**Background**

We build work-class remotely operated vehicles for subsea construction. Each needs a heavy hydraulic manipulator arm that grips structures, carries tools and lifts loads while the pilot watches by camera. It has seven functions: swing, shoulder, elbow, wrist pitch, wrist yaw, wrist rotation and a parallel gripper. Between jobs the arm is shown folded on a display base that is clamped to a plinth.

**Goals**

- Lift 250 kg at full reach, and handle that load over the whole range of every joint.
- Reach at least 1.5 m from shoulder axis to fingertips. Swing, shoulder, elbow, pitch and yaw each turn at least 100 degrees.
- Turn the wrist without end, with 205 Nm, also while gripping.
- Open the jaws at least 90 mm and grip with at least 4 kN at any opening. Hold a 19 mm T-bar handle to ISO 13628-8.
- Keep the load up when the supply stops.
- Let a technician change any hose on the built arm.

**Constraints**

- Folded, no more than 1 m long and 1 m high above its mounting face.
- No more than 90 kg in air, without the display base.
- Seawater to 6,500 m, -2 to 54 °C.
- Oil at 207 bar, 5.7 to 19 L/min, from the vehicle's spring-centred valves, whose ports relieve at 230 bar. The vehicle also has a compensated drain line. Its hoses end in size -4 JIC nuts. There is no electric supply to the arm.
- The vehicle's frame has four M12 threads: a front pair 250 mm apart and, 185 mm behind it, a rear pair 164 mm apart.
- 60 arms a year, at a manufacturing cost of about 50,000 dollars each.

## Design

**What 250 kg asks of the joints**

The load weighs 2,453 N. With the arm level it hangs 1,623 mm ahead of the shoulder, which makes 4.0 kNm; the arm's own weight brings that to about 4.4. About the swing axis, 110 mm further back, the two make about 4.7 kNm. The full load must also be handled in folded poses, and these turn out to size the cylinders.

**Folding 1.6 m of arm into one metre**

From the shoulder I take 660 mm to the elbow, 425 to wrist pitch, 154 to yaw and 426 to the fingertips: 1,665 mm. Folded, the upper arm leans back to 103 degrees, the elbow closes by 131 and the wrist hangs down in front. The top is then about 880 mm above the mounting face and the length about 840. An 800 mm upper arm with a shorter forearm would stand just over 1 m high, so it loses.

**Holding the load without a brake**

A vane actuator could turn the shoulder directly. At 207 bar, a chamber of 80 mm outer and 30 mm inner radius needs 78 mm of length for 4.4 kNm. But vanes leak at their corners, so the load would sink once the valves close. Cylinders have round seals and trap their oil. I put one on each of the first five joints, with only a lever arm between it and the joint.

**Three bores, set near dead centre**

The shoulder cylinder has 136 mm of lever when the arm is level, but 31 when folded. With the upper arm leaning back and the forearm level, the load is 0.81 m ahead: 2.0 kNm / 31.4 mm = 64 kN, or about 67 with the arm's weight. A 65 mm bore pushes with 68.7 kN. A 56 mm bore gives 51 and fails.

That 56 mm bore suits the elbow, which asks for about 48 kN folded. Wrist pitch asks for about 35, and a 50 mm bore gives 40.6. Swing and yaw take the same 50 mm bore. The cost aim decides this: three cylinders then share one gland, one rod eye and one set of seals. At its weakest end, swing has 1.17 kNm, enough to hold the extended load with the vehicle tilted by 14 degrees.

Pitch and yaw must also hold the load by pulling. With full strokes, pitch would hold about 200 kg at its upper end, and yaw 170 at one of its own. Stop tubes of 9.4 and 8 mm on their rods therefore end pitch at 45 degrees and yaw at 47; a rod 3 mm longer ends yaw's other side at 54. The barrels keep their length, so their ports stay where the hoses reach them.

**Links that house their cylinders**

A closed box would be stiffer in twist, but the cylinders could be neither fitted nor reached. Each link is therefore an open channel of aluminium 6061-T6 with a web inside. At 60 a year an extrusion die per section pays where casting patterns and their inspection do not; the outline, pockets and bores are then machined. The other aluminium parts come from plate, billet and bar.

In the upper arm the shoulder and elbow cylinders lie side by side, 73 mm between centres. The load yawed aside twists the forearm with 2,453 N x 0.384 m x sin 54° = 0.76 kNm, so its back is 13 mm thick along the middle.

**The pins**

Most joint and cylinder pins are 25 mm and run in PTFE-lined bushes, wetted by the sea. The swing pin takes the whole overturning moment on two bushes 90 mm apart: 4.7 kNm / 90 mm = 52 kN. At 40 mm diameter and 30 mm length that is 43 MPa, or 60 with the swing cylinder's full push. A 25 mm pin would see four times the bending stress. The joint and cylinder pins are 420 stainless, hardened, ground and nickel-plated.

**Barrels and rods in seawater**

The shoulder barrel is 74 mm across in a 76 mm fork, so its wall cannot grow. Hoop stress is 20.7 x (74² + 65²) / (74² - 65²) = 161 MPa. Annealed grade 5 titanium, with 828 MPa yield, leaves room for the port holes and needs no coating against rust. Steel would add about 1 kg in this tube alone.

The two large barrels are bored from tube, and their eyes are electron-beam welded on, which wastes less titanium than drilling from solid. The three small ones are turned from bar in one piece with their eyes. Glands, gripper body and jaws are grade 2, with 275 MPa yield; gripping at the fingertips, 5.6 kN x 42 mm bends a jaw at its notch with about 150. The five cylinders' rods are 17-4 PH, hard-chromed, each in one piece with its piston.

**Endless rotation and a steady grip**

A bought gerotor set of 100 cm³ turns the spindle. In theory it gives 20.7 MPa x 100 cm³ / 2π = 329 Nm. I count on 280, less 20 for seals and 45 more while gripping: 215 Nm. An 80 cm³ set would leave about 160.

The jaw piston sits in the spindle, and its oil crosses between rotary seals. A 48 mm bore with a 22 mm rod pulls with 29.6 kN. Before friction, levers of 25 and 66 mm turn that into 5.6 kN with the jaws shut and 5.3 wide open. Friction leaves about 4.2 of that; a 45 mm bore would drop to 3.6. The levers grip less the further they swing out, so they stop at an opening of 92 mm: at 104, only 3.9 kN would be left. Slim links keep the jaws parallel.

**Fifteen hoses and no wires**

Seven pairs and a drain start at bulkhead unions on the base. The hoses have a 4 mm bore. Those that go beyond the shoulder run along the links' backs, with three straps to keep them off the cylinders. At 5.7 L/min the oil moves at 7.6 m/s. All 19 L/min in one line would reach 25 m/s, so the extra flow is for moving several functions at once. Adjustable elbows and swivel nuts let each hose be changed in place.

Hollows are flooded or oil-filled, and the wrist's case drains to the compensated line. The bushes insulate the links from each other, so each link carries its own zinc.

**Order of assembly**

The cylinders and wrist are built and tested first. The yoke, with its swing cylinder, goes on the lower base plate, then the upper plate and the pins. The upper arm follows with the shoulder cylinder, then the forearm with knuckle and elbow cylinder, then the wrist, and last the hoses. The rear mounting screws are reached through 20 mm holes in the upper plate.

**Check against the brief**

- **250 kg at full reach:** met by the cylinders: the shoulder pushes with 68.7 kN x 136 mm = 9.3 kNm against 4.4, the elbow with 51.0 kN x 60 mm = 3.1 against 2.4 for the load. The upper arm's web is to be strengthened and load-tested. Pushing, shoulder, elbow and pitch also carry it through their whole ranges; when folded, the margin is only about 2 percent in the shoulder and 6 in the elbow, which seal friction and hose losses can use up, so lifting there is to be tested.
- **250 kg over every range:** missed at the folded ends. With the load 0.75 m behind the shoulder, it alone needs 1.83 kNm and the pull gives 52.0 kN x 31.4 mm = 1.63. About 190 kg remains in the shoulder's last 3 degrees and the elbow's last 6. Where wrist pitch has to pull, its lower end gives 30.5 kN x 39.1 mm = 1.19 kNm, enough for about 210 kg. Its upper end gives 30.5 kN x 47.1 mm = 1.44 kNm, and load and wrist need 1.36; seal friction can use up that margin, so lifting there is to be tested. Yaw pulls with 30.5 kN x 25.7 mm = 0.78 kNm at one end, where 0.70 is needed, and with 0.88 at the other, where 0.78 is. With the shoulder's 3 degrees taken off, its pull gives 52.0 kN x 36.9 mm = 1.92 kNm and the load alone, 0.68 m behind, needs 1.66; the arm's weight and seal friction can use up the rest. Shorter strokes must therefore take off more than those 3 degrees and the elbow's 6, and the lowest 6 of pitch, which then pulls with 30.5 kN x 47.0 mm = 1.43 kNm, as close to the 1.36 as at its upper end and to be tested too; the folded arm gets longer, and its stops and hoses must be worked out with it. The shoulder's push then needs at most 2.17 kNm / 36.9 mm = 59 kN.
- **Reach and joint ranges:** met, 1,665 mm and 101 degrees or more. Pitch turns 107 degrees, and still 101 without its lowest 6.
- **Wrist:** endless; 215 Nm while gripping is to be tested.
- **Gripper:** opening met, 92 mm. The grip is at least 5.3 kN before friction. At a coefficient of 0.1 the sliding blocks leave 5.3 x (1 - 0.1 x tan 47°) = 4.7 kN wide open, and the pivots, at 0.05 in their lined bushes, take another 11 percent: 4.2 kN. With 0.1 in the bushes too it would be 3.9, so it is to be tested. The notch holds a 19 mm bar on four faces.
- **Load held without supply:** missed. Closed valves trap the cylinders' oil, but the gripper's oil passes rotary seals and the wrist's motor leaks, so grip and rotation may creep. A burst hose would drop the load, because the valves are on the vehicle. Counterbalance valves on the five barrels and a pilot-operated check valve in the spindle must hold it instead, and need room. Whether the wrist may creep is a question for the buyer.
- **Hose changes:** met by layout, with a swivel nut at both ends of every hose. The pitch cylinder's front nut, reached through the forearm's fork, is the tightest and is to be tried.
- **Folded size:** met as drawn, about 840 by 880 mm. The shorter strokes add some 50 to 100 mm of length; whether the arm then stays within 1 m is to be checked once they are set.
- **Mass:** the specification carries 85 kg with the display base, 73 without. Adding up the parts gives nearer 91 and 79 dry. Without the base, both figures are under 90 kg; to be weighed. The stronger web, the holding valves and the flow regulators must fit in the 11 kg left.
- **Depth and temperature:** to be tested.
- **Supply and mounting:** met. Fifteen JIC -4 unions take the vehicle's hoses, and the M12 holes lie 250 and 164 mm apart, with 185 between the pairs. Each barrel has its own safety valve at 260 bar, above the vehicle's 230.
- **Cost:** not costed; it must be added up against the 50,000 dollars before release. Shared cylinder parts, welded tube barrels, grade 2 where it suffices and no casting patterns serve it.

Three weak spots remain. The upper arm's web is estimated at up to 277 MPa folded, which is about the yield of 6061-T6, so it needs a load test first; the edges of its two cylinder pin bores may yield at a stall. Between the two cylinders the web has only about 1 mm to thicken, so the upper arm needs a stronger alloy that also stands seawater, and elsewhere more thickness, which adds mass, until a new sum shows the usual margin for lifting gear. The two links may twist by up to 8 degrees under a yawed load. The buyer must be asked how much the pilot can work with; less twist needs thicker backs, and their mass. At 5.7 L/min the shoulder speeds up from 12 to about 50 degrees a second as it folds, and starts back at about 69, so the pilot must throttle it. Flow regulators in the shoulder's lines must cap that speed, and slow the level arm too. Which way they throttle must be worked out: held back as the rod comes out, the oil round it would rise to 207 x 33.2 / 25.1 = 274 bar, and no safety valve guards it there: the barrel's own, set to 260, is at the closed end. On display, the folded arm's weight lies ahead of the base, which must stay clamped.

Still to be drawn into the model below:
- Release waits for the holding valves, the web, the flow regulators and the shorter strokes at the folded ends of shoulder, elbow and pitch.

design.py (build123d, millimetres) builds the pieces and their assembly, and ends with product, the parts list, where each made piece names the folder of its shop programs. Its other words: bodies: what moves as one, the first standing still; joins: how the copies of a body hold; joints: a tree, each at 0 in the pose drawn; flexible: thin and springy; loops: pins that close a linkage; cables: drawn only; order: each copy with the way it comes from, and how far; show: about six seconds of the product at work; stands: false if it is held, hung or bolted down; mounted: what a wall, door or bench holds; yearly: how many are made in a year; spec: the ratings, loads, sizes and flows of such a product; drives: what moves each axis; tools: tool points with their payload. Part 1 of 4:

FILE: design.py
"""Seven-function subsea hydraulic manipulator arm with a parallel gripper, stowed on its display disc."""

import math
from collections import defaultdict
from dataclasses import dataclass, replace

from build123d import *


# A link's own frame has X along the link, Y toward its back and Z toward the robot's right side.
LEFT, RIGHT = -1, 1
SIDES = (LEFT, RIGHT)
PRESSURE = 20.7  # N/mm2
PAYLOAD = 250  # kg


def lobe(x, y, r):
    """A node of an outline that it wraps like a belt: a circle of radius r about x, y."""
    return (x, y, r, "lobe")


def polar(r, degrees, about=(0, 0)):
    return (about[0] + r * math.cos(math.radians(degrees)), about[1] + r * math.sin(math.radians(degrees)))


def turned(point, degrees, shift=(0, 0)):
    return polar(math.hypot(*point), math.degrees(math.atan2(point[1], point[0])) + degrees, shift)


def both_halves(nodes):
    """An outline that is symmetric about its first axis, from one half of it."""
    return [*nodes, *[(x, -y, *rest) for x, y, *rest in reversed(nodes) if y]]


# ---------------------------------------------------------------- axes
SHOULDER_AHEAD, SHOULDER_HEIGHT = 110, 192
UPPER_ARM, FOREARM, KNUCKLE, YAW_TO_WRIST = 660, 425, 154, 89
UPPER_HALF, FORE_HALF = 94, 74
POSE = {"azimuth": 0, "shoulder": 103, "elbow": -131, "pitch": -62, "yaw": 0, "roll": 19}  # from the straight arm
TRAVEL = {"azimuth": (-60, 60), "shoulder": (-32, 103), "elbow": (-131, 4), "pitch": (-62, 45), "yaw": (-47, 54)}

# cylinder pins: the barrel's on the link before the joint, the rod's on the link after it
AZIMUTH_ANCHOR, AZIMUTH_CRANK, AZIMUTH_HEIGHT = (400, -72), (25, 78), 96
# The shoulder's pins leave 31 of lever when it is stowed, which holds the payload
SHOULDER_ANCHOR, SHOULDER_CRANK, SHOULDER_LANE = (53, -129), (478, -62), -30
ELBOW_ANCHOR, ELBOW_CRANK, ELBOW_LANE = (160, -57), (121, -61), 43  # 49 of lever folded, 53 at the other end
PITCH_ANCHOR, PITCH_CRANK, PITCH_LANE = (128, -19), (0, -74), 28
# The yaw crank is phased so that the cylinder's pull bears the payload at both ends
YAW_ANCHOR, YAW_CRANK = (-57, -19), (3, -42.5)

# ---------------------------------------------------------------- pins, bushes, keepers
JOINT_PIN, PIN_PLAY, LEAD_IN = 25, 0.08, 0.5  # the pins' nickel takes up 0.05 of the play
BUSH_WALL, BUSH_FLANGE, BUSH_PRESS = 1.5, 1.5, 0.08  # wrapped bushes to ISO 3547
JOINT_SEAT, SIDE_GAP = JOINT_PIN + 2 * BUSH_WALL, BUSH_FLANGE + 0.25
JOINT_BUSH, LUG_BUSH, EYE_BUSH, EAR_BUSH, CAP_BUSH, RAM_BUSH = 15, 30, 25, 10, 20, 40  # lengths in the seat
AZIMUTH_PIN, AZIMUTH_SEAT = 40, 44  # its two bushes carry the whole arm's overturning moment
RAM_PIN, RAM_SEAT = 30, 34  # through the shoulder cylinder's rod eye, whose fork is wide
PIN_HEAD, AZIMUTH_HEAD, RAM_HEAD, PIN_HEAD_HEIGHT, PIN_FLAT = 30, 45, 32, 8, 7
AZIMUTH_KEEPER, RAM_KEEPER = ((head - PIN_HEAD) / 2 for head in (AZIMUTH_HEAD, RAM_HEAD))  # how much further out the keeper stands on a thicker pin
STUB_PIN = 42  # its length
FLUSH_HEAD, CIRCLIP, SCREW_FLAT = (29, 3.5), (23.9, 1.2), (11, 20)  # DIN 471 for 25 mm; the flat lies 11 from the pin's axis, and is 20 long
EYE_SCREW = 12  # the length of the set screws that stand in that flat
SENSOR_HOLE, SENSOR_CIRCLE = 3.3, 21.5
KEEPER, KEEPER_BOLTS = 4.76, (24, 43)
KEEPER_OUTLINE = [(PIN_FLAT + 0.1, -13, 1), lobe(KEEPER_BOLTS[1], 0, 8), (PIN_FLAT + 0.1, 13, 1)]
KEEPER_WAY = {"azimuth": 0, "shoulder": 222, "lobe": 145, "shoulder rod": 173, "elbow anchor": 153, "elbow": 190,
              "pitch": 0, "yaw anchor": 0, "yaw": 0, "post": 135}
CLEVIS, LANE, WIDE_LANE = 60, 64, 76  # a fork for a rod's eye, one that takes a barrel, and the shoulder barrel's
EYE_WIDTH, WIDE_EYE, SPACER_D, RAM_SPACER_D, SPACER_SPIGOT = 30, 45, 31, 37, 2.3
SPACERS = {"Thin spacer": 1.5, "Lobe spacer": 4, "Short spacer": 14.5, "Spacer": 16.5, "Middle spacer": 19.5, "Long spacer": 31.5, "Post spacer": 36.5,
           "Lug spacer": 4, "Wall spacer": 22}
PRESSED, SLIDING = -0.02, 0.03  # a dowel's hole, against the dowel
PITCH_OF = {5: 0.8, 6: 1, 8: 1.25, 10: 1.5, 12: 1.75}
CLEARANCE = {6: 6.6, 8: 9, 10: 11, 12: 13.5}

# ---------------------------------------------------------------- cylinders
ROD_PLAY, RAM_FLOW = 0.08, 95000  # the rod's chrome takes up 0.06 of the play; mm3/s, or 5.7 L/min
HEAD, HEAD_PORT, BOSS = 32.5, -23.5, (17, 18)  # the head's length, its port's place from the mouth, and the flat of that port's boss
PISTON, PISTON_RIM, PISTON_DISH, STUD_PITCH, STUD_RELIEF = 17, 3, 0.8, 1.5, (3, 2.2)  # the relief's width, and by how much it is thinner
SHOULDER_BREAK, WHEEL_RELIEF = 0.2, (2, 0.8)  # a rod's shoulder keeps its whole face, and seals go over it on a fitting sleeve
GLAND_IN, GLAND_HEAD, GLAND_HEX, GLAND_ENGAGED = 27, 2.5, 6, 10
EYE_BASE, EYE_BACK, EYE_FRONT, EYE_SCREWS, EYE_ANODE = 27.5, -22, 24, 6.5, -17
EYE_OUTLINE = [(EYE_BACK, -EYE_BASE), (13, -EYE_BASE), (EYE_FRONT, -9, 6), (EYE_FRONT, 21, 16), (EYE_BACK, 21, 16)]  # thickest where the set screws pierce it
BUSHED_HALF, WIDE_HALF = 21, 24  # the radii of the two rod eyes that have a bush
PORT, PORT_PITCH, PORT_DEPTH, OILWAY = 10, 1, 10, 4  # O-ring ports to ISO 6149-1, M10 x 1
PORT_MOUTH, PORT_RING, PORT_STUD, PORT_NECK = (11.1, 2), (8.1, 1.6), 8.5, 8.4  # the ring's seat; the ring; the fitting's stud and its neck, to ISO 6149-3
PORT_TAPER = (18, 1)  # the seat's lead-in to ISO 3601-2, degrees and length: its mouth is wider than the free ring
# Grooves: from, to, and the root's diameter against that of the face on which the ring runs
PISTON_SEAL_GROOVE, WEAR_GROOVES = (6.2, 10.4, -4.8), [(1.5, 4.7, -3), (11.9, 15.1, -3)]
GLAND_RING_GROOVE, ROD_SEAL_GROOVE, WIPER_GROOVE = (-17.7, -15, -3.2), (-2.5, 1.7, 5), (4, 7.2, 4)
GUIDE_GROOVES = [(-25.5, -15.5, 3), (-14, -4, 3)]
WRAP, WRAP_START, WRAP_LEAD, WRAP_GAP, WRAP_TURNS = 1.1, 36, 39, 1.5, 5.5
SHOULDER_COLLAR, COLLAR_RINGS, RING_GROOVE = 180, (198, 249), (1.6, 1)  # where the shoulder barrel rises to its head; the two rings round that; their floor and depth


@dataclass(frozen=True)
class Series:
    """Cylinders of one bore: the barrel's outside and its head's, the rod, its stud and how far that stands in the eye, and the gland's flats."""
    bore: float
    barrel: float
    head: float
    rod: float
    stud: float
    engaged: float
    flats: float

    @property
    def land(self):
        """Seals pass the port in it untouched, and enter the bore by a cone."""
        return self.bore + 1

    @property
    def thread(self):
        return self.bore + 4

    @property
    def hub(self):
        return self.rod + 8

    @property
    def boss(self):
        return self.head / 2 + 4

    @property
    def area(self):
        return math.pi / 4 * self.bore**2

    @property
    def annulus(self):
        return self.area - math.pi / 4 * self.rod**2


# The elbow's and the shoulder's bores hold the payload up to the stowed pose
SMALL, MEDIUM, LARGE = Series(50, 60, 62, 25, 18, 13, 41), Series(56, 64, 68, 28, 20, 14, 46), Series(65, 74, 77, 32, 24, 14, 50)


@dataclass(frozen=True)
class Cap:
    """A barrel's closed end, from its pin: the floor, where the eye's flats end, the eye's width, the ports' face and their place, and the eye's outline."""
    floor: float
    disc: float
    width: float
    port: tuple
    outline: list


CAP_END_Z, CAP_FLAT, CAP_FACE, CAP_WAY = -20, 20.5, 28, 20  # the oilway leans from the port to the floor by CAP_WAY degrees
CAP_EYE = [(-CAP_FACE, CAP_FLAT), (-CAP_FACE, 3, 6), (-23, CAP_END_Z, 16), (23, CAP_END_Z, 16), (CAP_FACE, 3, 6), (CAP_FACE, CAP_FLAT)]
PLAIN_CAP = Cap(21, 16, EYE_WIDTH, (CAP_FACE, 12), CAP_EYE)
# The pitch rod sweeps over the yaw barrel's far side, and the forearm's wall over the near one, so its port stands on an ear, parallel to the pin.
EAR_PORT, EAR_WAY, EAR_TILT = (-24, 7.5), -21.5, 5  # where its oilway meets the floor; by how many degrees its hose leans from the barrel
EAR_BLANK, EARED_CAP = (71, -16), replace(PLAIN_CAP, outline=[(-32, CAP_FLAT), (-32, -2, 8), *CAP_EYE[2:]])  # the collar from which the ear is cut, and where it starts
# The elbow rod's eye turns under the pitch barrel's, so that is slim on this side, and its relief valve stands behind its port, on one oilway with it.
SLIM_CAP = replace(PLAIN_CAP, outline=[(-31, CAP_FLAT), (-20, 9, 12), (-20, CAP_END_Z, 18), (CAP_FACE, CAP_END_Z, 2), (CAP_FACE, CAP_FLAT)])
SLIM_RELIEF, SLIM_WAY = -10, 18.5
# The large barrels are bored through from tube, and their caps are welded on
CAP_SPIGOT, SPIGOT_PLAY, CAP_DRILL = 3.5, 0.06, 15  # the depth of a port's tap drill, whose end the oilway meets
ELBOW_CAP = Cap(33, 27, EYE_WIDTH, (CAP_FACE, 18), [(-CAP_FACE, 27), *CAP_EYE[1:-1], (CAP_FACE, 27)])
SHOULDER_CAP = Cap(22, 16, 67, (34, 7), [(-34, 16), (-34, -4, 6), (-20, CAP_END_Z, 14), (20, CAP_END_Z, 14), (34, -4, 6), (34, 16)])


@dataclass(frozen=True)
class Size:
    """A cylinder's length between pins when shut, and its stroke; its rod eye's base; its stop tube; the turn between its two ports."""
    series: Series
    cap: Cap
    shut: float
    stroke: float
    base: float = EYE_BASE
    stop_tube: float = 0
    clock: float = 0

    @property
    def mouth(self):
        return self.cap.floor + PISTON + self.stroke + self.stop_tube + GLAND_IN

    @property
    def rod(self):
        return self.shut - self.base - self.cap.floor - PISTON


SHOULDER_RAM, ELBOW_RAM = Size(LARGE, SHOULDER_CAP, 365, 252, base=37), Size(MEDIUM, ELBOW_CAP, 374.5, 251, base=36)
AZIMUTH_RAM, PITCH_RAM, YAW_RAM = Size(SMALL, PLAIN_CAP, 331.5, 143, stop_tube=86, clock=90), Size(SMALL, SLIM_CAP, 232, 119.1, stop_tube=9.4), Size(SMALL, EARED_CAP, 178.4, 66, stop_tube=8)

# ---------------------------------------------------------------- base: X to the rear, Z up from the mounting face
DISC_D, DISC, DISC_CENTRE, DISC_HOLE = 475, 25, 243, (86, -121)
PLATE, BASE_HEIGHT, BASE_HALF = 29, 192, 100
BLOCK_HEIGHT = BASE_HEIGHT - 2 * PLATE
FRONT_MOUNTS, REAR_MOUNTS = ([(x, side * y) for side in SIDES] for x, y in ((135, 125), (320, 82)))
MOUNT_ACCESS = 20  # through the upper plate, for a rear mounting screw and its key
POSTS = [(AZIMUTH_ANCHOR[0], side * AZIMUTH_ANCHOR[1]) for side in SIDES]  # the spare one is for the other hand, whose lever is left off the yoke
BASE_NOSE, BASE_TAIL = lobe(0, 0, 38), lobe(*AZIMUTH_ANCHOR, 25)
LOWER_OUTLINE = both_halves([BASE_NOSE, (112, -88, 12), lobe(*FRONT_MOUNTS[0], 24), (166, -BASE_HALF, 12), BASE_TAIL])
UPPER_OUTLINE = both_halves([BASE_NOSE, (103, -80, 12), (109, -BASE_HALF, 8), (225, -BASE_HALF), BASE_TAIL])
LOWER_WINDOW = both_halves([lobe(85, 0, 28), (135, -60, 30), (240, -60, 30)])
UPPER_WINDOW = [lobe(95, 0, 22), (135, -58, 20), (345, -62, 14), (175, 55, 20), (135, 55, 20)]
BLOCK_X, BLOCK, BLOCK_ROW = 166, 30, (-40, 0, 40)
BLOCK_DOWEL, BLOCK_DOWEL_ROW = (12, 30), (-20, 20)  # they carry the shear between the plates
BLOCK_OUTLINE = both_halves([(-49, 0, 150), (-57, -48, 20), (-57, -BLOCK_HEIGHT / 2), (57, -BLOCK_HEIGHT / 2), (57, -48, 20), (49, 0, 150)])
BLOCK_POCKET = both_halves([(-16, 0, 70), (-33, -50, 9), (33, -50, 9), (16, 0, 70)])
BLOCK_CRESCENT = both_halves([(26, 0, 75), (47, -50, 8), (70, -50)])
BLOCK_ANODES = [(-40, side * 31) for side in SIDES]
COLLAR_D, COLLAR, COLLAR_SHANK, THRUST_D, THRUST = 50, 15, 34, 70, 3.75
COLLAR_PRESS, COLLAR_BORE = 0.05, JOINT_PIN + 0.1  # the press closes the bore by 0.04 at most
BASE_ANODE, PLATE_ANODES = (295, 12), [(244, side * 83) for side in SIDES]
ANODE, SMALL_ANODE, STUD_ANODE, ANODE_SCREWS = (66, 8), (20, 6), (25, 20), [(-17, 0), (17, 0)]
RAIL_START, RAIL_SKEW, RAIL, RAIL_PITCH, RAIL_ROWS, RAIL_SCREWS = (231, 81), -30, 12, 24, ((54, 8), (24, 7)), (36, 132)
RAIL_PORTS = [(k * RAIL_PITCH, height) for height, count in RAIL_ROWS for k in range(count)]
RAIL_EYE, RAIL_EYE_D = (187, 53), 6.6
RAIL_OUTLINE = [(-10, 0), (180, 0), (180, 36, 7), lobe(*RAIL_EYE, 12), (62, 65, 30), (26, 87, 20), (-10, 87, 12)]
JIC_D, JIC_PITCH, JIC_NOSE, JIC_CONE = 11.11, 1.27, 13, (4.9, 9.7, 3.2)  # SAE J514 size -4, 7/16-20 UNF; the 37 degree cone's two diameters, and its length
NUT_FLATS, NUT_REACH, FERRULE_D, FERRULE_REACH = 14, (-9, 5), 11, 19  # a hose end's swivel nut and its ferrule, from the tip of the cone

# ---------------------------------------------------------------- shoulder yoke, about the shoulder axis
YOKE_HALF, YOKE_SLOT, YOKE_BACK, YOKE_WALL, YOKE_FOOT, YOKE_TOP, HORN_TOP = 107, (74, UPPER_HALF + SIDE_GAP), -62, -50, -159, 37, 88
LOBE_FACES = (-92, SHOULDER_LANE - WIDE_LANE / 2, SHOULDER_LANE + WIDE_LANE / 2, 27)
STOP_PAD, STOP_AT, YOKE_ANODE = 6, 70, (YOKE_BACK, AZIMUTH_HEIGHT - SHOULDER_HEIGHT, SHOULDER_LANE)
CHEEK_OUTLINE = [(YOKE_BACK, YOKE_FOOT), (-34, YOKE_FOOT, 10), (-24, -84, 130), lobe(0, 0, YOKE_TOP), (-53.7, YOKE_TOP, 11),
                 (-65.5, HORN_TOP, 3), (-100, HORN_TOP, 3), (-100, 12, 6), (YOKE_BACK, 12, 10)]
LOBE_FOOT = [(-50, YOKE_FOOT), (-18, YOKE_FOOT, 50), lobe(37, -142, 34), lobe(*SHOULDER_ANCHOR, 26)]
INNER_CHEEK = [*LOBE_FOOT, (24, -78, 70), lobe(0, 0, YOKE_TOP), (-50, 20)]
FAR_LOBE = [*LOBE_FOOT, (24, -78, 70), (26, -50), (-50, -50)]
LUG_INNER = [AZIMUTH_HEIGHT - SHOULDER_HEIGHT + side * CLEVIS / 2 for side in SIDES]
LUG_TOP = -33
LUGS = [(YOKE_FOOT, LUG_INNER[0]), (LUG_INNER[1], LUG_TOP)]
LEVER = (-SHOULDER_AHEAD - AZIMUTH_CRANK[0], AZIMUTH_CRANK[1])
LUG_PLAN = [(YOKE_WALL, -75), (YOKE_WALL, YOKE_HALF), (-72, YOKE_HALF), lobe(*LEVER, 22), lobe(-SHOULDER_AHEAD, 0, 46), (YOKE_BACK, -54, 10), (YOKE_BACK, -75)]
GUIDE, GUIDE_POST, GUIDE_BOLT = 7.94, 8, (-85, 90)
GUIDE_OUTLINE = both_halves([(-180, 0, 110), (-122, -102, 30), (-72, -102, 8), (-72, -76, 8), (-110, -72, 16), (-152, 0, 70)])

# ---------------------------------------------------------------- upper arm: an extruded channel with a gabled back and a web
RECESS, POCKET, POCKET_FILLET, EDGE = 3, 4, 2.4, 2
UPPER_INNER, FAR_INNER, UPPER_WEB, UPPER_WEB_EDGE = 75, 78, (-1, 11), -8  # the far wall is thinner beside the elbow barrel
# The web thickens toward the belly. Two lugs are cut from it, each clear of the other's barrel: for the shoulder rod's pin, and for the elbow barrel's.
ROD_LUG, BARREL_LUG, LUG_PARTING = (-3, 8), (10, 26), 300
UPPER_WEB_SECTION = [(-94, ROD_LUG[0]), (22, ROD_LUG[0]), (38, UPPER_WEB[0]), (80, UPPER_WEB[0]), (80, UPPER_WEB[1]), (38, UPPER_WEB[1]), (22, BARREL_LUG[1]), (-94, BARREL_LUG[1])]
FORK_START, FORK_FLOOR = 590, 39  # the walls' inner faces are milled from here on, for the forearm's bushes
UPPER_STRAPS, UPPER_ANODE, STRAP_BOLTS = (260, 345), 302, (-9, 9)  # on the web's edge
UPPER_SECTION = [(84, -26, 30), (43, -UPPER_HALF, 8), (-94, -UPPER_HALF), (-94, -UPPER_INNER), (45, -UPPER_INNER, 6), (76, -24, 22),
                 (76, 24, 22), (45, UPPER_INNER, 6), (-36, UPPER_INNER), (-39, FAR_INNER), (-94, FAR_INNER), (-94, UPPER_HALF), (43, UPPER_HALF, 8), (84, 26, 30)]
UPPER_BACK = [(482, -92, 12), (556, -33, 150), lobe(UPPER_ARM, 0, 36), (646, 51, 30), (606, 90), (144, 90), (138, 38, 24), lobe(0, 0, 38)]
UPPER_OUTLINE_OF = {LEFT: [(105, -38, 120), (195, -92, 90), *UPPER_BACK], RIGHT: [(98, -38, 80), lobe(*ELBOW_ANCHOR, 35), *UPPER_BACK]}
UPPER_WEB_OUTLINE = [(122, 80), (122, -28, 20), lobe(*ELBOW_ANCHOR, 25), (185, -21, 14), (230, UPPER_WEB_EDGE, 80), (430, UPPER_WEB_EDGE, 40),
                     (446, -91, 14), (516, -91, 28), (516, -30, 30), (570, FORK_FLOOR, 40), (700, FORK_FLOOR), (700, 80)]
UPPER_BACK_RECESS = [(46, 60), (46, 8, 8), (230, -34, 900), (470, -26, 600), (630, 33, 5), (630, 60)]
UPPER_RECESSES = {LEFT: [UPPER_BACK_RECESS, [(14, -60), (30, -37, 10), (170, -27, 700), (330, -52, 900), (500, -100), (200, -120)]],
                  RIGHT: [UPPER_BACK_RECESS, [(160, -105), (260, -56, 300), (420, -34, 700), (610, -27, 12), (610, -105)]]}
UPPER_BACK_POCKETS = [[(130, 18, 10), (130, -5, 10), (221, -18, 6), (241, 25, 6)], [(251, 26, 6), (230, -19, 6), (310, -23, 6), (330, 29, 6)],
                      [(339, 29, 6), (320, -23, 6), (406, -20, 6), (418, 30, 6)], [(427, 30, 6), (416, -19, 6), (496, -7, 6), (500, 30, 6)],
                      [(509, 30, 6), (505, -5, 6), (560, 12, 60), (610, 30, 5)], [(58, 47), (88, 21, 22), (118, 47)]]
UPPER_POCKETS = {LEFT: [*UPPER_BACK_POCKETS, [(116, -37, 5), (182, -78, 5), (201, -41, 6)], [(211, -43, 6), (191, -84, 6), (285, -86, 6), (297, -53, 6)],
                        [(306, -55, 6), (295, -86, 6), (388, -86, 5), (388, -74, 5)]],
                 RIGHT: [*UPPER_BACK_POCKETS, [(246, -86, 5), (290, -86, 6), (290, -60, 6), (254, -70, 6)],
                         [(299, -86, 6), (396, -86, 6), (397, -43, 6), (299, -58, 6)], [(405, -86, 6), (480, -86, 6), (494, -70, 6), (494, -37, 6), (406, -42, 6)],
                         [(503, -68, 5), (548, -35, 5), (503, -36, 5)]]}
UPPER_PAD = (58, -16, -10)  # a rub pad's place and direction

# ---------------------------------------------------------------- forearm, likewise
FORE_INNER, FORE_RIDGE, FORE_WEB, FORE_WEB_EDGE = 60, 62, (-19, PITCH_LANE - LANE // 2), 15
FORE_FORK, FORE_FORK_R = 316, 12  # the back is milled out from here on, for the knuckle, and runs into the walls with this radius
FORE_STRAP, FORE_ANODE = 215, 262
# The back carries the channel's twist when the load is yawed aside
FORE_SECTION = both_halves([(FORE_RIDGE, -22, 40), (39, -FORE_HALF, 6), (-96, -FORE_HALF), (-96, -FORE_INNER), (35, -FORE_INNER, 6), (49, -20, 32)])
FORE_WEB_SECTION = [(-96, FORE_WEB[0]), (59, FORE_WEB[0]), (59, FORE_WEB[1]), (-96, FORE_WEB[1])]
FORE_BACK = [(385, -33, 80), lobe(FOREARM, 0, 34), (320, 36, 12), (320, 72), (28, 72), (6, 37, 12), lobe(0, 0, 35)]
FORE_OUTLINE_OF = {LEFT: [(50, -36, 60), (150, -80, 170), *FORE_BACK], RIGHT: [(48, -36, 40), lobe(112, -73, 22), (148, -74, 30), (185, -68, 100), *FORE_BACK]}
FORE_WEB_OUTLINE = [(0, 59), (0, 38), (50, 38), (50, FORE_WEB_EDGE), (88, FORE_WEB_EDGE, 12), (95, -85, 22), (139, -85, 22), (180, -46, 18), (186, FORE_WEB_EDGE, 12),
                    (285, FORE_WEB_EDGE), (285, 42), (400, 42), (400, 59)]
FORE_RECESSES = {LEFT: [[(40, 60), (46, 6, 40), (120, -48, 130), (322, -8, 10), (322, 60)]],
                 RIGHT: [[(112, 60), (112, -14, 10), (200, -18, 200), (385, 4, 30), (400, 60)]]}
FORE_POCKETS = {LEFT: [[(57, 22, 5), (76, -14, 50), (138, -35, 6), (110, 22, 6)], [(119, 23, 6), (147, -34, 6), (206, -22, 6), (173, 23, 6)],
                       [(185, 23, 5), (214, -20, 6), (270, -9, 6), (238, 23, 6)], [(254, 23, 5), (281, -6, 6), (315, 1, 8), (312, 23, 6)]],
                RIGHT: [[(119, 27, 6), (119, 0, 6), (194, -11, 5), (157, 27, 6)], [(171, 27, 5), (206, -10, 6), (259, -4, 5), (227, 27, 6)],
                        [(243, 27, 5), (272, -3, 6), (322, 3, 5), (296, 27, 6)], [(314, 25, 5), (334, 5, 6), (370, 10, 6), (370, 25, 6)],
                        [(64, -16, 5), (102, -40, 5), (104, -6, 6), (80, -6, 6)]]}
BADGE, BADGE_DEPTH = [lobe(197, -48, 15), lobe(341, -22, 14)], 1
FORE_PAD_OF = {LEFT: (368, 11, 168), RIGHT: (64, 12, 0)}
PAD, PAD_SLEEVE, PAD_BOLTS = 6, 9, [(0, -13), (38, 0), (0, 13)]

# ---------------------------------------------------------------- knuckle, about the pitch axis; plates are drawn in X and Z
CHEEK_IN, CHEEK_OUT, TONGUE, BAR, KNUCKLE_HALF = 52, 68, (42, 57), (38, 88), FORE_HALF + SIDE_GAP
KNUCKLE_BOLTS = [(x, side * 64) for x in (50, 74) for side in SIDES]
FRAME_SLEEVE, ANCHOR_BOSS = (14, 10), (34, 47)  # a hollow dowel round each bolt; the bosses for the yaw cylinder's pin, and their faces
HORN_BACK, HORN_FILLET = 41, 6.5  # the pitch crank's back, which stands in a notch of the rear plate
HORN_NOTCH = [(BAR[0], 50, 3), (HORN_BACK + 7, 50, 5), (HORN_BACK + 7, -6, 5)]
KNUCKLE_TAIL = [(-83, 0, 10), (-83, -52, 10), (BAR[0], -52, 7), (BAR[0], -KNUCKLE_HALF, 5), (BAR[1], -KNUCKLE_HALF, 5), (BAR[1], -42, 10), (93, -34, 12)]
REAR_OUTLINE = [*HORN_NOTCH, *KNUCKLE_TAIL, (104, 30, 12), (BAR[1], 42, 10), (BAR[1], KNUCKLE_HALF, 5), (BAR[0], KNUCKLE_HALF, 5)]
FRONT_OUTLINE = [(BAR[0], 40, 10), (0, 24, 20), (-12, 0, 10), *KNUCKLE_TAIL, (104, 21, 10), (146, 54, 5), (146, 64, 5), (BAR[1], KNUCKLE_HALF, 20), (BAR[0], KNUCKLE_HALF, 5)]
TONGUE_OUTLINE = both_halves([(BAR[1] + 1, -30, 4), lobe(KNUCKLE, 0, 29)])
TONGUE_ROOT = both_halves([(BAR[0], -100), (BAR[1] + 1, -100), (BAR[1] + 1, -30, 7), lobe(KNUCKLE, 0, 29)])
KNUCKLE_ANODE, KNUCKLE_PAD, GUARD_SCREW = (42, 0), (93, 53, 3), (-74, -44)
PEAR, PEAR_FACES = both_halves([lobe(0, 0, 30), (38, -53, 9), (80, 0, 58)]), (KNUCKLE_HALF, 88)
PEAR_SCREWS = [(28, side * 31) for side in SIDES]  # spare holes, blanked off
SIDE_BLOCK = both_halves([(BAR[0], -CHEEK_IN), (BAR[1], -CHEEK_IN), (BAR[1], -30, 8), (75, 0, 50)])
PITCH_EARS = [(PITCH_LANE + side * 17, PITCH_LANE + side * 30) for side in SIDES]
BRIDGE, BRIDGE_TOP, DOWEL, DOWEL_AT = 26.5, -28, 16, (68, 15)  # ties the two ears together; the dowel takes its twist into the rear plate
BRIDGE_LIP = (3, -42)  # the bridge reaches this far over the rod's eye
CRANK_EAR, CRANK_FOOT = lobe(*PITCH_CRANK, 25), -84
INNER_EAR = [(60, -CHEEK_IN), (60, 28), lobe(0, 0, 28), CRANK_EAR, (31, CRANK_FOOT, 12), (31, -CHEEK_IN, HORN_FILLET)]
OUTER_EAR = [(BAR[1], -CHEEK_IN), (BAR[1], BRIDGE_TOP), (-2, BRIDGE_TOP, 5), CRANK_EAR, (HORN_BACK, CRANK_FOOT, 16), (HORN_BACK, -CHEEK_IN, HORN_FILLET)]
GUARD_R, GUARD_SIDES, GUARD_RIM = 109, (-56, -4), -61

# ---------------------------------------------------------------- yaw yoke, about the yaw axis
YAW_OUT, YAW_SLOT, YAW_IN, YAW_SLOT_FLOOR, YAW_FLOOR = 70, (41, TONGUE[1] + SIDE_GAP), CLEVIS / 2, 32, 65
YAW_LEG = [(YAW_TO_WRIST, 33), lobe(4, 4, 29), (-25, -8, 16), lobe(*YAW_CRANK, 22), (50, -54, 60), (YAW_TO_WRIST, -54)]
YAW_FLANGE = [(52, 33, 10), lobe(0, 0, 60), (-52, 33, 10), (-YAW_OUT, 33), (-YAW_OUT, -54), (-27, -54, 10), lobe(0, 0, 60), (27, -54, 10), (YAW_OUT, -54), (YAW_OUT, 33)]
YAW_BOLTS = [(x * 16, y * 43) for x in SIDES for y in SIDES]
YAW_ANODE = (48, -50, 33)
YAW_SCREW = (66, YAW_OUT, -24)  # a spare hole in the front leg, blanked off

# ---------------------------------------------------------------- rotary wrist: Z from the port cap's back
WRIST_D, NOSE_D, CAP_END, NOSE_SEAM, NOSE_START, NOSE_END, SEAT_FACE = 120, 102, 19, 131, 137, 148, 153
CASE_BORE, SPIGOT, CAP_SCREWS = 88, 8, [polar(53, 30 + 60 * k) for k in range(6)]
CAP_BOSS = (75, 23)  # it fills the yaw yoke's window, houses the motor's valve, and brings the ports up to where a spanner reaches them
# The motor's stack, from the back: commutator valve, channel plate, gear set of 6 lobes in 7, wear plate. Its drive link reaches into the spindle.
VALVE_D, VALVE_FLOOR, MOTOR_PILOT, MOTOR_D, CHANNEL_PLATE, GEAR_SET, WEAR_PLATE = 44, -7, 81, 87, 8.5, 15.5, 7
MOTOR_FRONT, MOTOR_SEAT, MOTOR_SCREWS = CAP_END + CHANNEL_PLATE + GEAR_SET + WEAR_PLATE, 3, [polar(35.5, 90 + 360 * k / 7) for k in range(7)]
WRIST_DOWEL, MOTOR_DOWEL, SEAT_DOWEL = (8, 16), polar(34, 270), polar(38, 90)  # they carry the motor's torque
SPLINE_TEETH, SPLINE_D, SPLINE_ROOT, SPLINE_PLAY, LINK_WAIST = 12, 25, 20, 0.2, 18  # the drive link's two crowned heads, and its shank
LINK_HEADS, LINK_BUTTON, LINK_ROOM, SOCKET_D, SOCKET_FLOOR = ((29, 43), (67, 82)), (8, 0.9), 32, 26, 86.5  # the button on its end limits its float
PLUG, PLUG_SEAT, GALLERY, JAW_OILWAY = 4, 3.9, 3.3, 3
MOTOR_CC = 100  # cm3 a turn
JAW_ANGLES, PORT_CIRCLE, GALLERY_Z, DRAIN_PORT = (58, 122), 29, 10, (0, 8)
JAW_PORTS, MOTOR_PORTS = [polar(PORT_CIRCLE, a) for a in JAW_ANGLES], [(side * 11, -11) for side in SIDES]
FLUSH_ANGLE, FLUSH_Z = 230, 83  # two drillings through which the case is flushed before they are plugged
JAW_WAYS, JAW_WAY_D, FACE_RING = [polar(51.5, a) for a in JAW_ANGLES], 7.7, (12, 1.15)  # the recess takes an O-ring 9 x 1.5
WEB, END_FLOAT, NEEDLE_OD, NEEDLE, RACE_D, RACE, THRUST_BEARING, THRUST_OD = (68, 81), 0.2, 47, 12, 40, 22, 5, 60
TAIL_D, TAIL_THREAD, LOCK_NUT, BACKING = 35, 8.5, 9, 3
TAIL_START = WEB[0] - THRUST_BEARING - BACKING - LOCK_NUT
UNION_D, SPINDLE_D, FLANGE_Z, SPINDLE = 65, 95, 116, (WEB[1] + THRUST_BEARING, 138)  # the jaw's oil crosses on the smaller diameter, where seals drag least
SEAL_CAP, SEAL_CORD = 1.6, 2.62  # a rotary seal's ring of PTFE, and the O-ring that presses it on
ROTARY_SEALS, ROTARY_GROOVE, FEED_GROOVE = (89, 99.5, 110), (3.2, UNION_D + 7.5), (3, UNION_D + 4)  # widths and roots
FEEDS = [(a + b) / 2 for a, b in zip(ROTARY_SEALS, ROTARY_SEALS[1:])]
NOSE_GUIDE_GROOVE, NOSE_SEAL, NOSE_GROOVE, NECK_D, NECK_Z = (117, 132, SPINDLE_D + 3), 135, (3.2, SPINDLE_D + 7.5), 98, 140
VENT = polar(41, 270)  # joins the room round the nose's guide ring to the case, which oils it and keeps it at the sea's pressure
JAW_BORE, JAW_FLOOR, JAW_ROD, JAW_STUD, SEAT_BORE, SEAT_SPIGOT = 48, 92.5, 22, 14, 49, 7
SHUT_WAY, SHUT_GROOVE = 29, (126.5, 130.5, 57)  # lead the second feed to the rod side of the jaw piston
SEAT_SCREWS, SEAT_COUNTERBORE = [polar(41.2, a + turn) for a in (-48.5, 0, 48.5) for turn in (0, 180)], (13.5, 8.5)

# ---------------------------------------------------------------- gripper: Z from the seat's face, the jaws open along X
OUTER_PIVOT, INNER_PIVOT, PIVOT_Z, LINK, LEVER_TAIL, TAIL_R, HUB_R = 37, 12, 27, 66, 25, 11, 13.5
SWING = 44  # opens the jaws by 92; further out, friction would take the grip below 4 kN
TAIL_LEAN = -3  # degrees with the jaws shut: the tail's arm shortens as the jaws' does, so the grip before friction is 5.6 kN shut and 5.3 kN wide open
TAIL_TIP = polar(LEVER_TAIL, 180 + TAIL_LEAN, (OUTER_PIVOT, PIVOT_Z))
JAW_STROKE = round(PIVOT_Z + polar(LEVER_TAIL, SWING - TAIL_LEAN)[1] - TAIL_TIP[1], 1)
SLIDER_TRAVEL = [round(OUTER_PIVOT - polar(LEVER_TAIL, angle)[0] - TAIL_TIP[0] + side * 0.1, 1) for side, angle in zip(SIDES, (0, SWING - TAIL_LEAN))]
JAW_BACK = JAW_FLOOR + 0.5  # of its piston, with the jaws shut
JAW_PISTON = round(SPINDLE[1] - SEAT_SPIGOT - JAW_BACK - JAW_STROKE, 1)
# Each lever's forked tail carries a bronze block, which slides in a slot of the drive yoke
SLIDER, SLIDER_R, TAIL_PIN, FORK_HALF, FORK_FLOORS = (14, 20, 13), 2.4, (10, 26), 6.6, ((-HUB_R, -20), (-9.5, 7.5))  # each floor of the fork: its depth, and where it starts
YOKE_FOOT_Z, YOKE_LIPS, YOKE_NECK, YOKE_HEAD = 1, (21.5, 27), 4.8, 19  # the lip that opens the jaws, and the one that grips
YOKE_SLOT_Z = [round(TAIL_TIP[1] + side * (SLIDER[1] / 2 + 0.08), 2) for side in SIDES]
YOKE_OUTLINE = both_halves([(YOKE_FOOT_Z, -11), (YOKE_SLOT_Z[0] - 1, -YOKE_LIPS[0]), (YOKE_SLOT_Z[0], -YOKE_LIPS[0]), (YOKE_SLOT_Z[0], -YOKE_NECK, SLIDER_R), (YOKE_SLOT_Z[1], -YOKE_NECK, SLIDER_R),
                            (YOKE_SLOT_Z[1], -YOKE_LIPS[1]), (YOKE_SLOT_Z[1] + 6, -YOKE_LIPS[1], 3), (YOKE_SLOT_Z[1] + YOKE_HEAD, -11, 6)])
YOKE_BUTTON = YOKE_SLOT_Z[1] + 10  # its anode
JAW_PIN_Z, GRIP_Z, TIP_Z = PIVOT_Z + LINK, 142, 184
GRIP_HALF, GRIP_SLOT, LEVER_HALF, PIVOT_D, PIVOT_SEAT, LINK_PIN, LINK_BOLT, LINK_SHOULDER, LINK_T = 24, 13.2, 13, 16, 18, 10, 12, 70, 10
LEVER_BUSH, PIVOT_WASHER, LINK_PIN_LENGTH, SMALL_PRESS = 25, (20, 1.5), 30, 0.06
BODY_OUTLINE = [(-44.9, -1), (44.9, -1), (44.9, 0), (36.5, 0, 5), lobe(OUTER_PIVOT, PIVOT_Z, HUB_R), lobe(-OUTER_PIVOT, PIVOT_Z, HUB_R), (-36.5, 0, 5), (-44.9, 0)]
LINK_SEATS = (LINK_PIN + 2, LINK_BOLT + 2)  # for wrapped bushes to ISO 3547
LINK_EAR_HALF, LINK_EAR_FACES, LINK_SLOT_FLOOR = 20.5, (GRIP_HALF + LINK_T + 0.4, 44), 14.5
LINK_EAR = [(-LINK_EAR_HALF, -1), (LINK_EAR_HALF, -1), (LINK_EAR_HALF, 39, 6), (-LINK_EAR_HALF, 39, 6)]
LINK_EAR_FOOT = both_halves([(GRIP_HALF - 1, -25), (GRIP_HALF, -25), (GRIP_HALF, -LINK_EAR_HALF, 3.3), (LINK_EAR_FACES[0], -LINK_EAR_HALF)])
JAW_OUTLINE = [(0.1, 79, 3), lobe(OUTER_PIVOT, JAW_PIN_Z - 0.5, HUB_R), (OUTER_PIVOT + HUB_R, 115), (9.5, TIP_Z, 2), (0.1, TIP_Z), (0.1, GRIP_Z + 11), (11.5, GRIP_Z, 3.4), (0.1, GRIP_Z - 11)]
JAW_PLAN = [(-25, 70), (25, 70), (25, GRIP_Z + 11), (16, TIP_Z + 1), (-16, TIP_Z + 1), (-25, GRIP_Z + 11)]
JAW_SHELF, JAW_SLOT_FLOOR, JAW_RIB, JAW_FACE, JAW_TEETH = (105, 115), JAW_PIN_Z + HUB_R, 6, 15, range(157, 182, 4)
STEM_GROOVE, STEM_DEPTH = 20, 8  # for the stem of a T-bar handle

# ---------------------------------------------------------------- hoses: DN4 (4 mm bore), in four bundles
HOSE_D, BUNDLE_D = 8, 19
# over the base, from the bulkhead to the shoulder
ARCH = [(294, -70, 248), (286, -88, 284), (255, -66, 307), (203, -42, 309), (136, -15, 293), (84, 10, 270)]
LOOP = [(338, -92, 213), (352, -122, 198), (328, -146, 184), (276, -148, 171), (203, -137, 179), (127, -95, 210), (62, -25, 228)]
MIDDLE = [(218, -52, 220), (172, -66, 220), (121, -55, 239), (66, -26, 262)]
SHORT = [(176, -4, 247), (140, 2, 243), (88, 35, 232)]
SPARE = [(262, -24, 210), (296, -52, 204), (283, -88, 204), (247, -84, 212)]  # slack for the shoulder cylinder's hoses
BIGHT = [(-58, 64), (-30, 47), *[polar(31, a, (5, 0)) for a in range(180, 361, 45)], (6, 68)]  # hangs between the yoke's cheeks, and pays out as the arm comes down
BIGHT_LANE = 12  # the elbow's two hoses pass beside the shoulder barrel, one outside the other
OUTER_BIGHT = [*[(*spot, 3) for spot in BIGHT[:3]], *[(*polar(39.5, a, (5, 0)), BIGHT_LANE) for a in range(225, 361, 45)]]
# in each link, as (v, w) across it
UPPER_LANES = {"arch": (54, 24), "loop": (48, 39), "short": (38, 52)}
ELBOW_LANES = {"arch": (30, 24), "loop": (30, 39), "short": (30, 52)}
FORE_LANES = {"arch": (39, 8), "loop": (23, 7), "short": (30, 47)}
KNUCKLE_LANES = {"loop": (22, 22), "short": (-16, 30)}
YAW_CAP_WAY = [(-30, 39, 14), (8, 41, 10), (34, 41, -20), (14, 37, -50)]  # between the yaw barrel and the front plate
MARKER_D, MARKER = 9.5, (84, 62)  # a sleeve that names the azimuth cylinder's rear hose; its ends along the barrel


# ================================================================ features
def outline(nodes):
    """A closed sketch through corners (x, y) or (x, y, fillet radius), and round lobes."""
    centres = [Vector(*node[:2]) for node in nodes]
    if sum(a.cross(b).Z for a, b in zip(centres, centres[1:] + centres[:1])) < 0:
        return outline(nodes[::-1])
    radii = [node[2] if len(node) == 4 else 0 for node in nodes]
    ways = []
    for k in range(len(nodes)):
        span = centres[(k + 1) % len(nodes)] - centres[k]
        lean = math.asin((radii[k] - radii[(k + 1) % len(nodes)]) / span.length)
        ways.append(span.normalized().rotate(Axis.Z, math.degrees(lean)))
    bends = []
    for k, node in enumerate(nodes):
        come, go = ways[k - 1], ways[k]
        if radii[k]:
            bends.append([centres[k] + way.rotate(Axis.Z, -90) * radii[k] for way in (come, go)])
        else:
            back = node[2] * math.tan(math.radians(come.get_angle(go)) / 2) if len(node) == 3 else 0
            bends.append([centres[k] - come * back, centres[k] + go * back])
    with BuildSketch() as sketch:
        with BuildLine():
            for k, (start, end) in enumerate(bends):
                Line(bends[k - 1][1], start)
                if (end - start).length > 1e-6:
                    TangentArc(start, end, tangent=ways[k - 1])
        make_face()
    return sketch.sketch


def box(x0, x1, y0, y1, r=None):
    return [corner + ((r,) if r else ()) for corner in ((x0, y0), (x1, y0), (x1, y1), (x0, y1))]


def circle(d, at=(0, 0)):
    with BuildSketch() as sketch:
        with Locations(at):
            Circle(d / 2)
    return sketch.sketch


def hexagon(flats, rotation=0):
    with BuildSketch() as sketch:
        RegularPolygon(flats / 2, 6, major_radius=False, rotation=rotation)
    return sketch.sketch


def slab(figure, start, end, plane=Plane.XY, mode=Mode.ADD, edge=0):
    """Extrudes a sketch or an outline between two coordinates along the plane's axis; edge rounds the rim at the end."""
    axis = Vector(*map(abs, plane.z_dir))
    sketch = figure if isinstance(figure, Sketch) else outline(figure)
    solid = extrude(Pos(axis * start) * (plane * sketch), amount=abs(end - start), dir=axis * math.copysign(1, end - start), mode=Mode.PRIVATE).solid()
    if edge:
        solid = solid.fillet(edge, solid.faces().sort_by(Axis((0, 0, 0), axis * (end - start)))[-1].edges())
    add(solid, mode=mode)


def cut(figure, start, end, plane=Plane.XY, edge=0):
    slab(figure, start, end, plane, Mode.SUBTRACT, edge)


def spin(profile, mode=Mode.ADD):
    """Revolves an outline of (diameter, z) about Z."""
    revolve(Plane.XZ * outline([(d / 2, *rest) for d, *rest in profile]), Axis.Z, mode=mode)


def groove(start, end, root, mouth):
    spin(box(root, mouth, start, end), Mode.SUBTRACT)


def holes(mouths, way, d, depth):
    with Locations(*[Plane(mouth, z_dir=way) for mouth in mouths]):
        Cylinder(d / 2, depth, align=(Align.CENTER, Align.CENTER, Align.MIN), mode=Mode.SUBTRACT)


def lead_in(mouths, way, d):
    with Locations(*[Plane(mouth, z_dir=way) for mouth in mouths]):
        Cone(d / 2 + LEAD_IN, d / 2, LEAD_IN, align=(Align.CENTER, Align.CENTER, Align.MIN), mode=Mode.SUBTRACT)


def bored(mouths, way, d, depth, both=False):
    """Holes for pins, bushes and dowels, with a lead-in at the mouth or at both ends."""
    holes(mouths, way, d, depth)
    lead_in(mouths, way, d)
    if both:
        lead_in([Vector(mouth) + way * depth for mouth in mouths], -way, d)


def tapped(mouths, way, d, depth, pitch=None):
    """Blind threads, with the tap drill two pitches deeper."""
    pitch = pitch or PITCH_OF[d]
    holes(mouths, way, d, depth)
    holes(mouths, way, round(d - pitch + 0.01, 1), depth + 2 * pitch)


def counterbored(mouths, way, d, depth, head_depth):
    holes(mouths, way, CLEARANCE[d], depth)
    holes(mouths, way, {6: 11, 8: 14, 10: 18, 12: 20}[d], head_depth)


def ring_seats(mouths, way):
    (d, depth), (degrees, length) = PORT_MOUTH, PORT_TAPER
    holes(mouths, way, d, depth)
    with Locations(*[Plane(mouth, z_dir=way) for mouth in mouths]):
        Cone(d / 2 + length * math.tan(math.radians(degrees)), d / 2, length, align=(Align.CENTER, Align.CENTER, Align.MIN), mode=Mode.SUBTRACT)


def ports(mouths, way, depth=PORT_DEPTH):
    """O-ring ports: the thread, and the seat for the ring at its mouth."""
    tapped(mouths, way, PORT, depth, PORT_PITCH)
    ring_seats(mouths, way)


def keeper_bolts(pin, name, further=0):
    return [polar(r + further, KEEPER_WAY[name], pin) for r in KEEPER_BOLTS]

def sensor_holes(pin, name, face):
    holes(at_z([polar(SENSOR_CIRCLE, KEEPER_WAY[name] + 45 + 90 * k, pin) for k in range(4)], face), Z * -math.copysign(1, face), SENSOR_HOLE, 5)


def anode_screws(x, y):
    return [(x + a, y + b) for a, b in ANODE_SCREWS]


def pad_bolts(x, y, way):
    return [turned(bolt, way, (x, y)) for bolt in PAD_BOLTS]


def at_z(points, z):
    return [(a, b, z) for a, b in points]


def at_y(points, y):
    return [(a, y, b) for a, b in points]


X, Y, Z = Vector(1, 0, 0), Vector(0, 1, 0), Vector(0, 0, 1)


# ================================================================ base
def make_display_disc():
    with BuildPart() as disc:
        slab(circle(DISC_D, (DISC_CENTRE, 0)), -DISC, 0)
        holes(at_z(FRONT_MOUNTS + REAR_MOUNTS, 0), -Z, 12, DISC)
        holes(at_z([DISC_HOLE], 0), -Z, CLEARANCE[8], DISC)
    return disc.part


def block_row(row):
    return [(BLOCK_X + along, side * (BASE_HALF - BLOCK / 2)) for side in SIDES for along in row]


def make_lower_plate():
    with BuildPart() as plate:
        slab(LOWER_OUTLINE, 0, PLATE)
        cut(LOWER_WINDOW, 0, PLATE)
        bored([(0, 0, PLATE)], -Z, AZIMUTH_PIN, PLATE)
        bored(at_z(POSTS, PLATE), -Z, COLLAR_SHANK, PLATE)
        bored(at_z(block_row(BLOCK_DOWEL_ROW), PLATE), -Z, BLOCK_DOWEL[0] + SLIDING, PLATE)
        counterbored(at_z(FRONT_MOUNTS, PLATE), -Z, 12, PLATE, 13)
        holes(at_z(REAR_MOUNTS, PLATE), -Z, CLEARANCE[12], PLATE)
        counterbored(at_z(block_row(BLOCK_ROW), 0), Z, 12, PLATE, 13)
        tapped(at_z(anode_screws(*BASE_ANODE) + PLATE_ANODES, PLATE), -Z, 6, 15)
    return plate.part


def rail_screws():
    return [polar(along, RAIL_SKEW, RAIL_START) for along in RAIL_SCREWS]


def make_upper_plate():
    with BuildPart() as plate:
        slab(UPPER_OUTLINE, -PLATE, 0, edge=EDGE)
        cut(UPPER_WINDOW, -PLATE, 0)
        bored([(0, 0, 0)], -Z, AZIMUTH_PIN, PLATE)
        bored(at_z(POSTS, -PLATE), Z, COLLAR_SHANK, PLATE)
        bored(at_z(block_row(BLOCK_DOWEL_ROW), -PLATE), Z, BLOCK_DOWEL[0] + SLIDING, PLATE)
        holes(at_z(block_row(BLOCK_ROW), 0), -Z, CLEARANCE[12], PLATE)
        holes(at_z(REAR_MOUNTS, 0), -Z, MOUNT_ACCESS, PLATE)
        tapped(at_z(PLATE_ANODES, -PLATE), Z, 6, 15)
        holes(at_z(rail_screws(), 0), -Z, CLEARANCE[6], PLATE)
        tapped(at_z(keeper_bolts((0, 0), "azimuth", AZIMUTH_KEEPER) + keeper_bolts(AZIMUTH_ANCHOR, "post"), 0), -Z, 6, 14)
    return plate.part


def block_pockets():
    return [BLOCK_POCKET, *[[(side * x, *rest) for x, *rest in BLOCK_CRESCENT] for side in SIDES]]


def make_side_block():
    with BuildPart() as block:
        slab(BLOCK_OUTLINE, -BLOCK / 2, BLOCK / 2)
        for pocket in block_pockets():
            cut(pocket, BLOCK / 2, BLOCK / 2 - RECESS, edge=POCKET_FILLET)
        cut(BLOCK_POCKET, -BLOCK / 2, RECESS - BLOCK / 2, edge=POCKET_FILLET)
        tapped(at_z(BLOCK_ANODES, -BLOCK / 2), Z, 6, 13)
        for end in SIDES:
            tapped([(x, end * BLOCK_HEIGHT / 2, 0) for x in BLOCK_ROW], Y * -end, 12, 27)
            bored([(x, end * BLOCK_HEIGHT / 2, 0) for x in BLOCK_DOWEL_ROW], Y * -end, BLOCK_DOWEL[0] + PRESSED, BLOCK_DOWEL[1] / 2)
    return block.part


def make_bulkhead():
    with BuildPart() as plate:
        slab(RAIL_OUTLINE, -RAIL / 2, RAIL / 2)
        holes(at_z(RAIL_PORTS, RAIL / 2), -Z, JIC_D, RAIL)
        holes(at_z([RAIL_EYE], RAIL / 2), -Z, RAIL_EYE_D, RAIL)
        tapped([(x, 0, 0) for x in RAIL_SCREWS], Y, 6, 13)
    return plate.part


def ring(inside, outside, length):
    with BuildPart() as part:
        spin(box(inside, outside, 0, length))
    return part.part


def make_post_collar():
    """Its shank is pressed through the plate, so that it bears the anchor pin 15 nearer to the cylinder's eye."""
    shank = COLLAR_SHANK + COLLAR_PRESS
    with BuildPart() as collar:
        spin([(COLLAR_BORE, -PLATE), (shank - 1.2, -PLATE), (shank, 1.2 - PLATE), (shank, 0), (COLLAR_D, 0), (COLLAR_D, COLLAR - 1), (COLLAR_D - 2, COLLAR), (COLLAR_BORE, COLLAR)])
        bored([(0, 0, COLLAR)], -Z, COLLAR_BORE, COLLAR + PLATE, both=True)
    return collar.part


def spigoted(d, length, pin=JOINT_PIN, seat=JOINT_SEAT):
    """A spacer or washer whose spigot is pressed into the end of a bush's seat, which holds it until the pin comes."""
    bore, spigot = pin + 0.3, seat + BUSH_PRESS
    with BuildPart() as part:
        spin([(bore, -SPACER_SPIGOT), (spigot - 0.8, -SPACER_SPIGOT), (spigot, 0.5 - SPACER_SPIGOT), (spigot, 0), (d, 0), (d, length), (bore, length)])
    return part.part


def make_thrust_washer():
    return spigoted(THRUST_D, THRUST, AZIMUTH_PIN, AZIMUTH_SEAT)


def make_thin_spacer():
    return spigoted(SPACER_D, SPACERS["Thin spacer"])


def make_lobe_spacer():
    return spigoted(SPACER_D, SPACERS["Lobe spacer"])


def make_lug_spacer():
    return spigoted(RAM_SPACER_D, SPACERS["Lug spacer"], RAM_PIN, RAM_SEAT)


def make_wall_spacer():
    return spigoted(RAM_SPACER_D, SPACERS["Wall spacer"], RAM_PIN, RAM_SEAT)


def make_short_spacer():
    return spigoted(SPACER_D, SPACERS["Short spacer"])


def make_spacer():
    return spigoted(SPACER_D, SPACERS["Spacer"])


def make_middle_spacer():
    return spigoted(SPACER_D, SPACERS["Middle spacer"])


def make_long_spacer():
    return spigoted(SPACER_D, SPACERS["Long spacer"])


def make_post_spacer():
    return spigoted(SPACER_D, SPACERS["Post spacer"])


# ================================================================ shoulder yoke
def stop_place(side):
    """On a horn's leaning face, where the upper arm's back edge comes to rest."""
    lean = TRAVEL["shoulder"][1]
    return Plane((*turned((STOP_AT + 10, 38 + STOP_PAD), lean), side * sum(YOKE_SLOT) / 2), (*polar(1, lean), 0), (*polar(1, lean - 90), 0))


def make_shoulder_yoke():
    near_out, near_in, far_in, far_out = LOBE_FACES
    with BuildPart() as yoke:
        slab(CHEEK_OUTLINE, -YOKE_HALF, YOKE_HALF)
        for lug in LUGS:
            slab(LUG_PLAN, *lug, Plane.XZ)
        slab(INNER_CHEEK, near_out, near_in)
        slab(FAR_LOBE, far_in, far_out)
        slab(box(YOKE_BACK, -36, YOKE_FOOT, 0), near_in, far_in)
        # room for the shoulder cylinder, the upper arm's walls and the hoses
        cut([(-200, near_in), (-200, far_in), (-50, far_in, 3), (-50, far_out, 3), (-200, far_out), (-200, -near_in), (100, -near_in), (100, near_in)], -36, 80, Plane.YZ)
        for side in SIDES:
            cut(box(-80, 120, side * YOKE_SLOT[0], side * YOKE_SLOT[1], 10), YOKE_WALL, 80, Plane.YZ)
        cut([(-110, 0), (YOKE_BACK, 0), (YOKE_BACK, YOKE_TOP), (0, YOKE_TOP), (0, 100), (-110, 100)], -YOKE_SLOT[0], YOKE_SLOT[0])
        bored([(0, 0, -YOKE_HALF)], Z, JOINT_PIN, 2 * YOKE_HALF, both=True)
        bored(at_z([SHOULDER_ANCHOR], near_out), Z, JOINT_PIN, far_out - near_out)
        for place, seat in (((-SHOULDER_AHEAD, 0), AZIMUTH_SEAT), (LEVER, JOINT_SEAT)):
            bored(at_y([place], YOKE_FOOT), Y, seat, LUG_TOP - YOKE_FOOT, both=True)
        sensor_holes((0, 0), "shoulder", YOKE_HALF)
        tapped([YOKE_ANODE], X, 6, 15)
        for face, inward in ((near_out, Z), (far_out, -Z)):
            tapped(at_z(keeper_bolts(SHOULDER_ANCHOR, "lobe"), face), inward, 6, 14)
        for side in SIDES:
            holes(at_z(keeper_bolts((0, 0), "shoulder"), side * YOKE_HALF), Z * -side, 6, YOKE_HALF - YOKE_SLOT[1])
            tapped([(GUIDE_BOLT[0], HORN_TOP, side * GUIDE_BOLT[1])], -Y, 6, 12)
            tapped([stop_place(side).origin], -stop_place(side).z_dir, 6, 12)
    return yoke.part


def make_hose_guide():
    with BuildPart() as guide:
        slab(GUIDE_OUTLINE, 0, GUIDE)
        holes([(GUIDE_BOLT[0], side * GUIDE_BOLT[1], 0) for side in SIDES], Z, CLEARANCE[6], GUIDE)
    return guide.part


def countersunk(points, top):
    """For ISO 10642 M6."""
    holes(at_z(points, 0), Z, CLEARANCE[6], top)
    with Locations(*at_z(points, top)):
        Cone(CLEARANCE[6] / 2, 6.7, 3.4, align=(Align.CENTER, Align.CENTER, Align.MAX), mode=Mode.SUBTRACT)


def make_stop_pad():
    with BuildPart() as pad:
        slab(box(-17, 17, -9.5, 9.5, 3), 0, STOP_PAD)
        countersunk([(0, 0)], STOP_PAD)
    return pad.part


# ================================================================ upper arm and forearm
def channel(section, outlines, web_section, web, half):
    """An extruded channel and its web, cut to each side's outline."""
    with BuildPart() as sides:
        for side in SIDES:
            slab(outlines[side], 0, side * half, edge=EDGE)
    with BuildPart() as link:
        slab(section, -50, 750, Plane.YZ)
        add(sides.part, mode=Mode.INTERSECT)
    with BuildPart() as rib:
        slab(web_section, -50, 750, Plane.YZ)
        for figure in (web, [*[node for node in outlines[RIGHT] if node[1] >= 0], (100, -120), (600, -120)]):
            slab(figure, -half, half, mode=Mode.INTERSECT)
    return link.part, rib.part


def relieve(recesses, pockets, half):
    """The sunk fields of a link's sides, and the ribbed pockets in them."""
    for side in SIDES:
        for recess in recesses[side]:
            cut(recess, side * half, side * (half - RECESS), edge=POCKET_FILLET)
        for pocket in pockets[side]:
            cut(pocket, side * half, side * (half - RECESS - POCKET), edge=POCKET_FILLET)


def web_threads(web, edge, straps, anode):
    tapped([(x, edge, sum(web) / 2) for x in (anode, *[strap + bolt for strap in straps for bolt in STRAP_BOLTS])], Y, 6, 15)
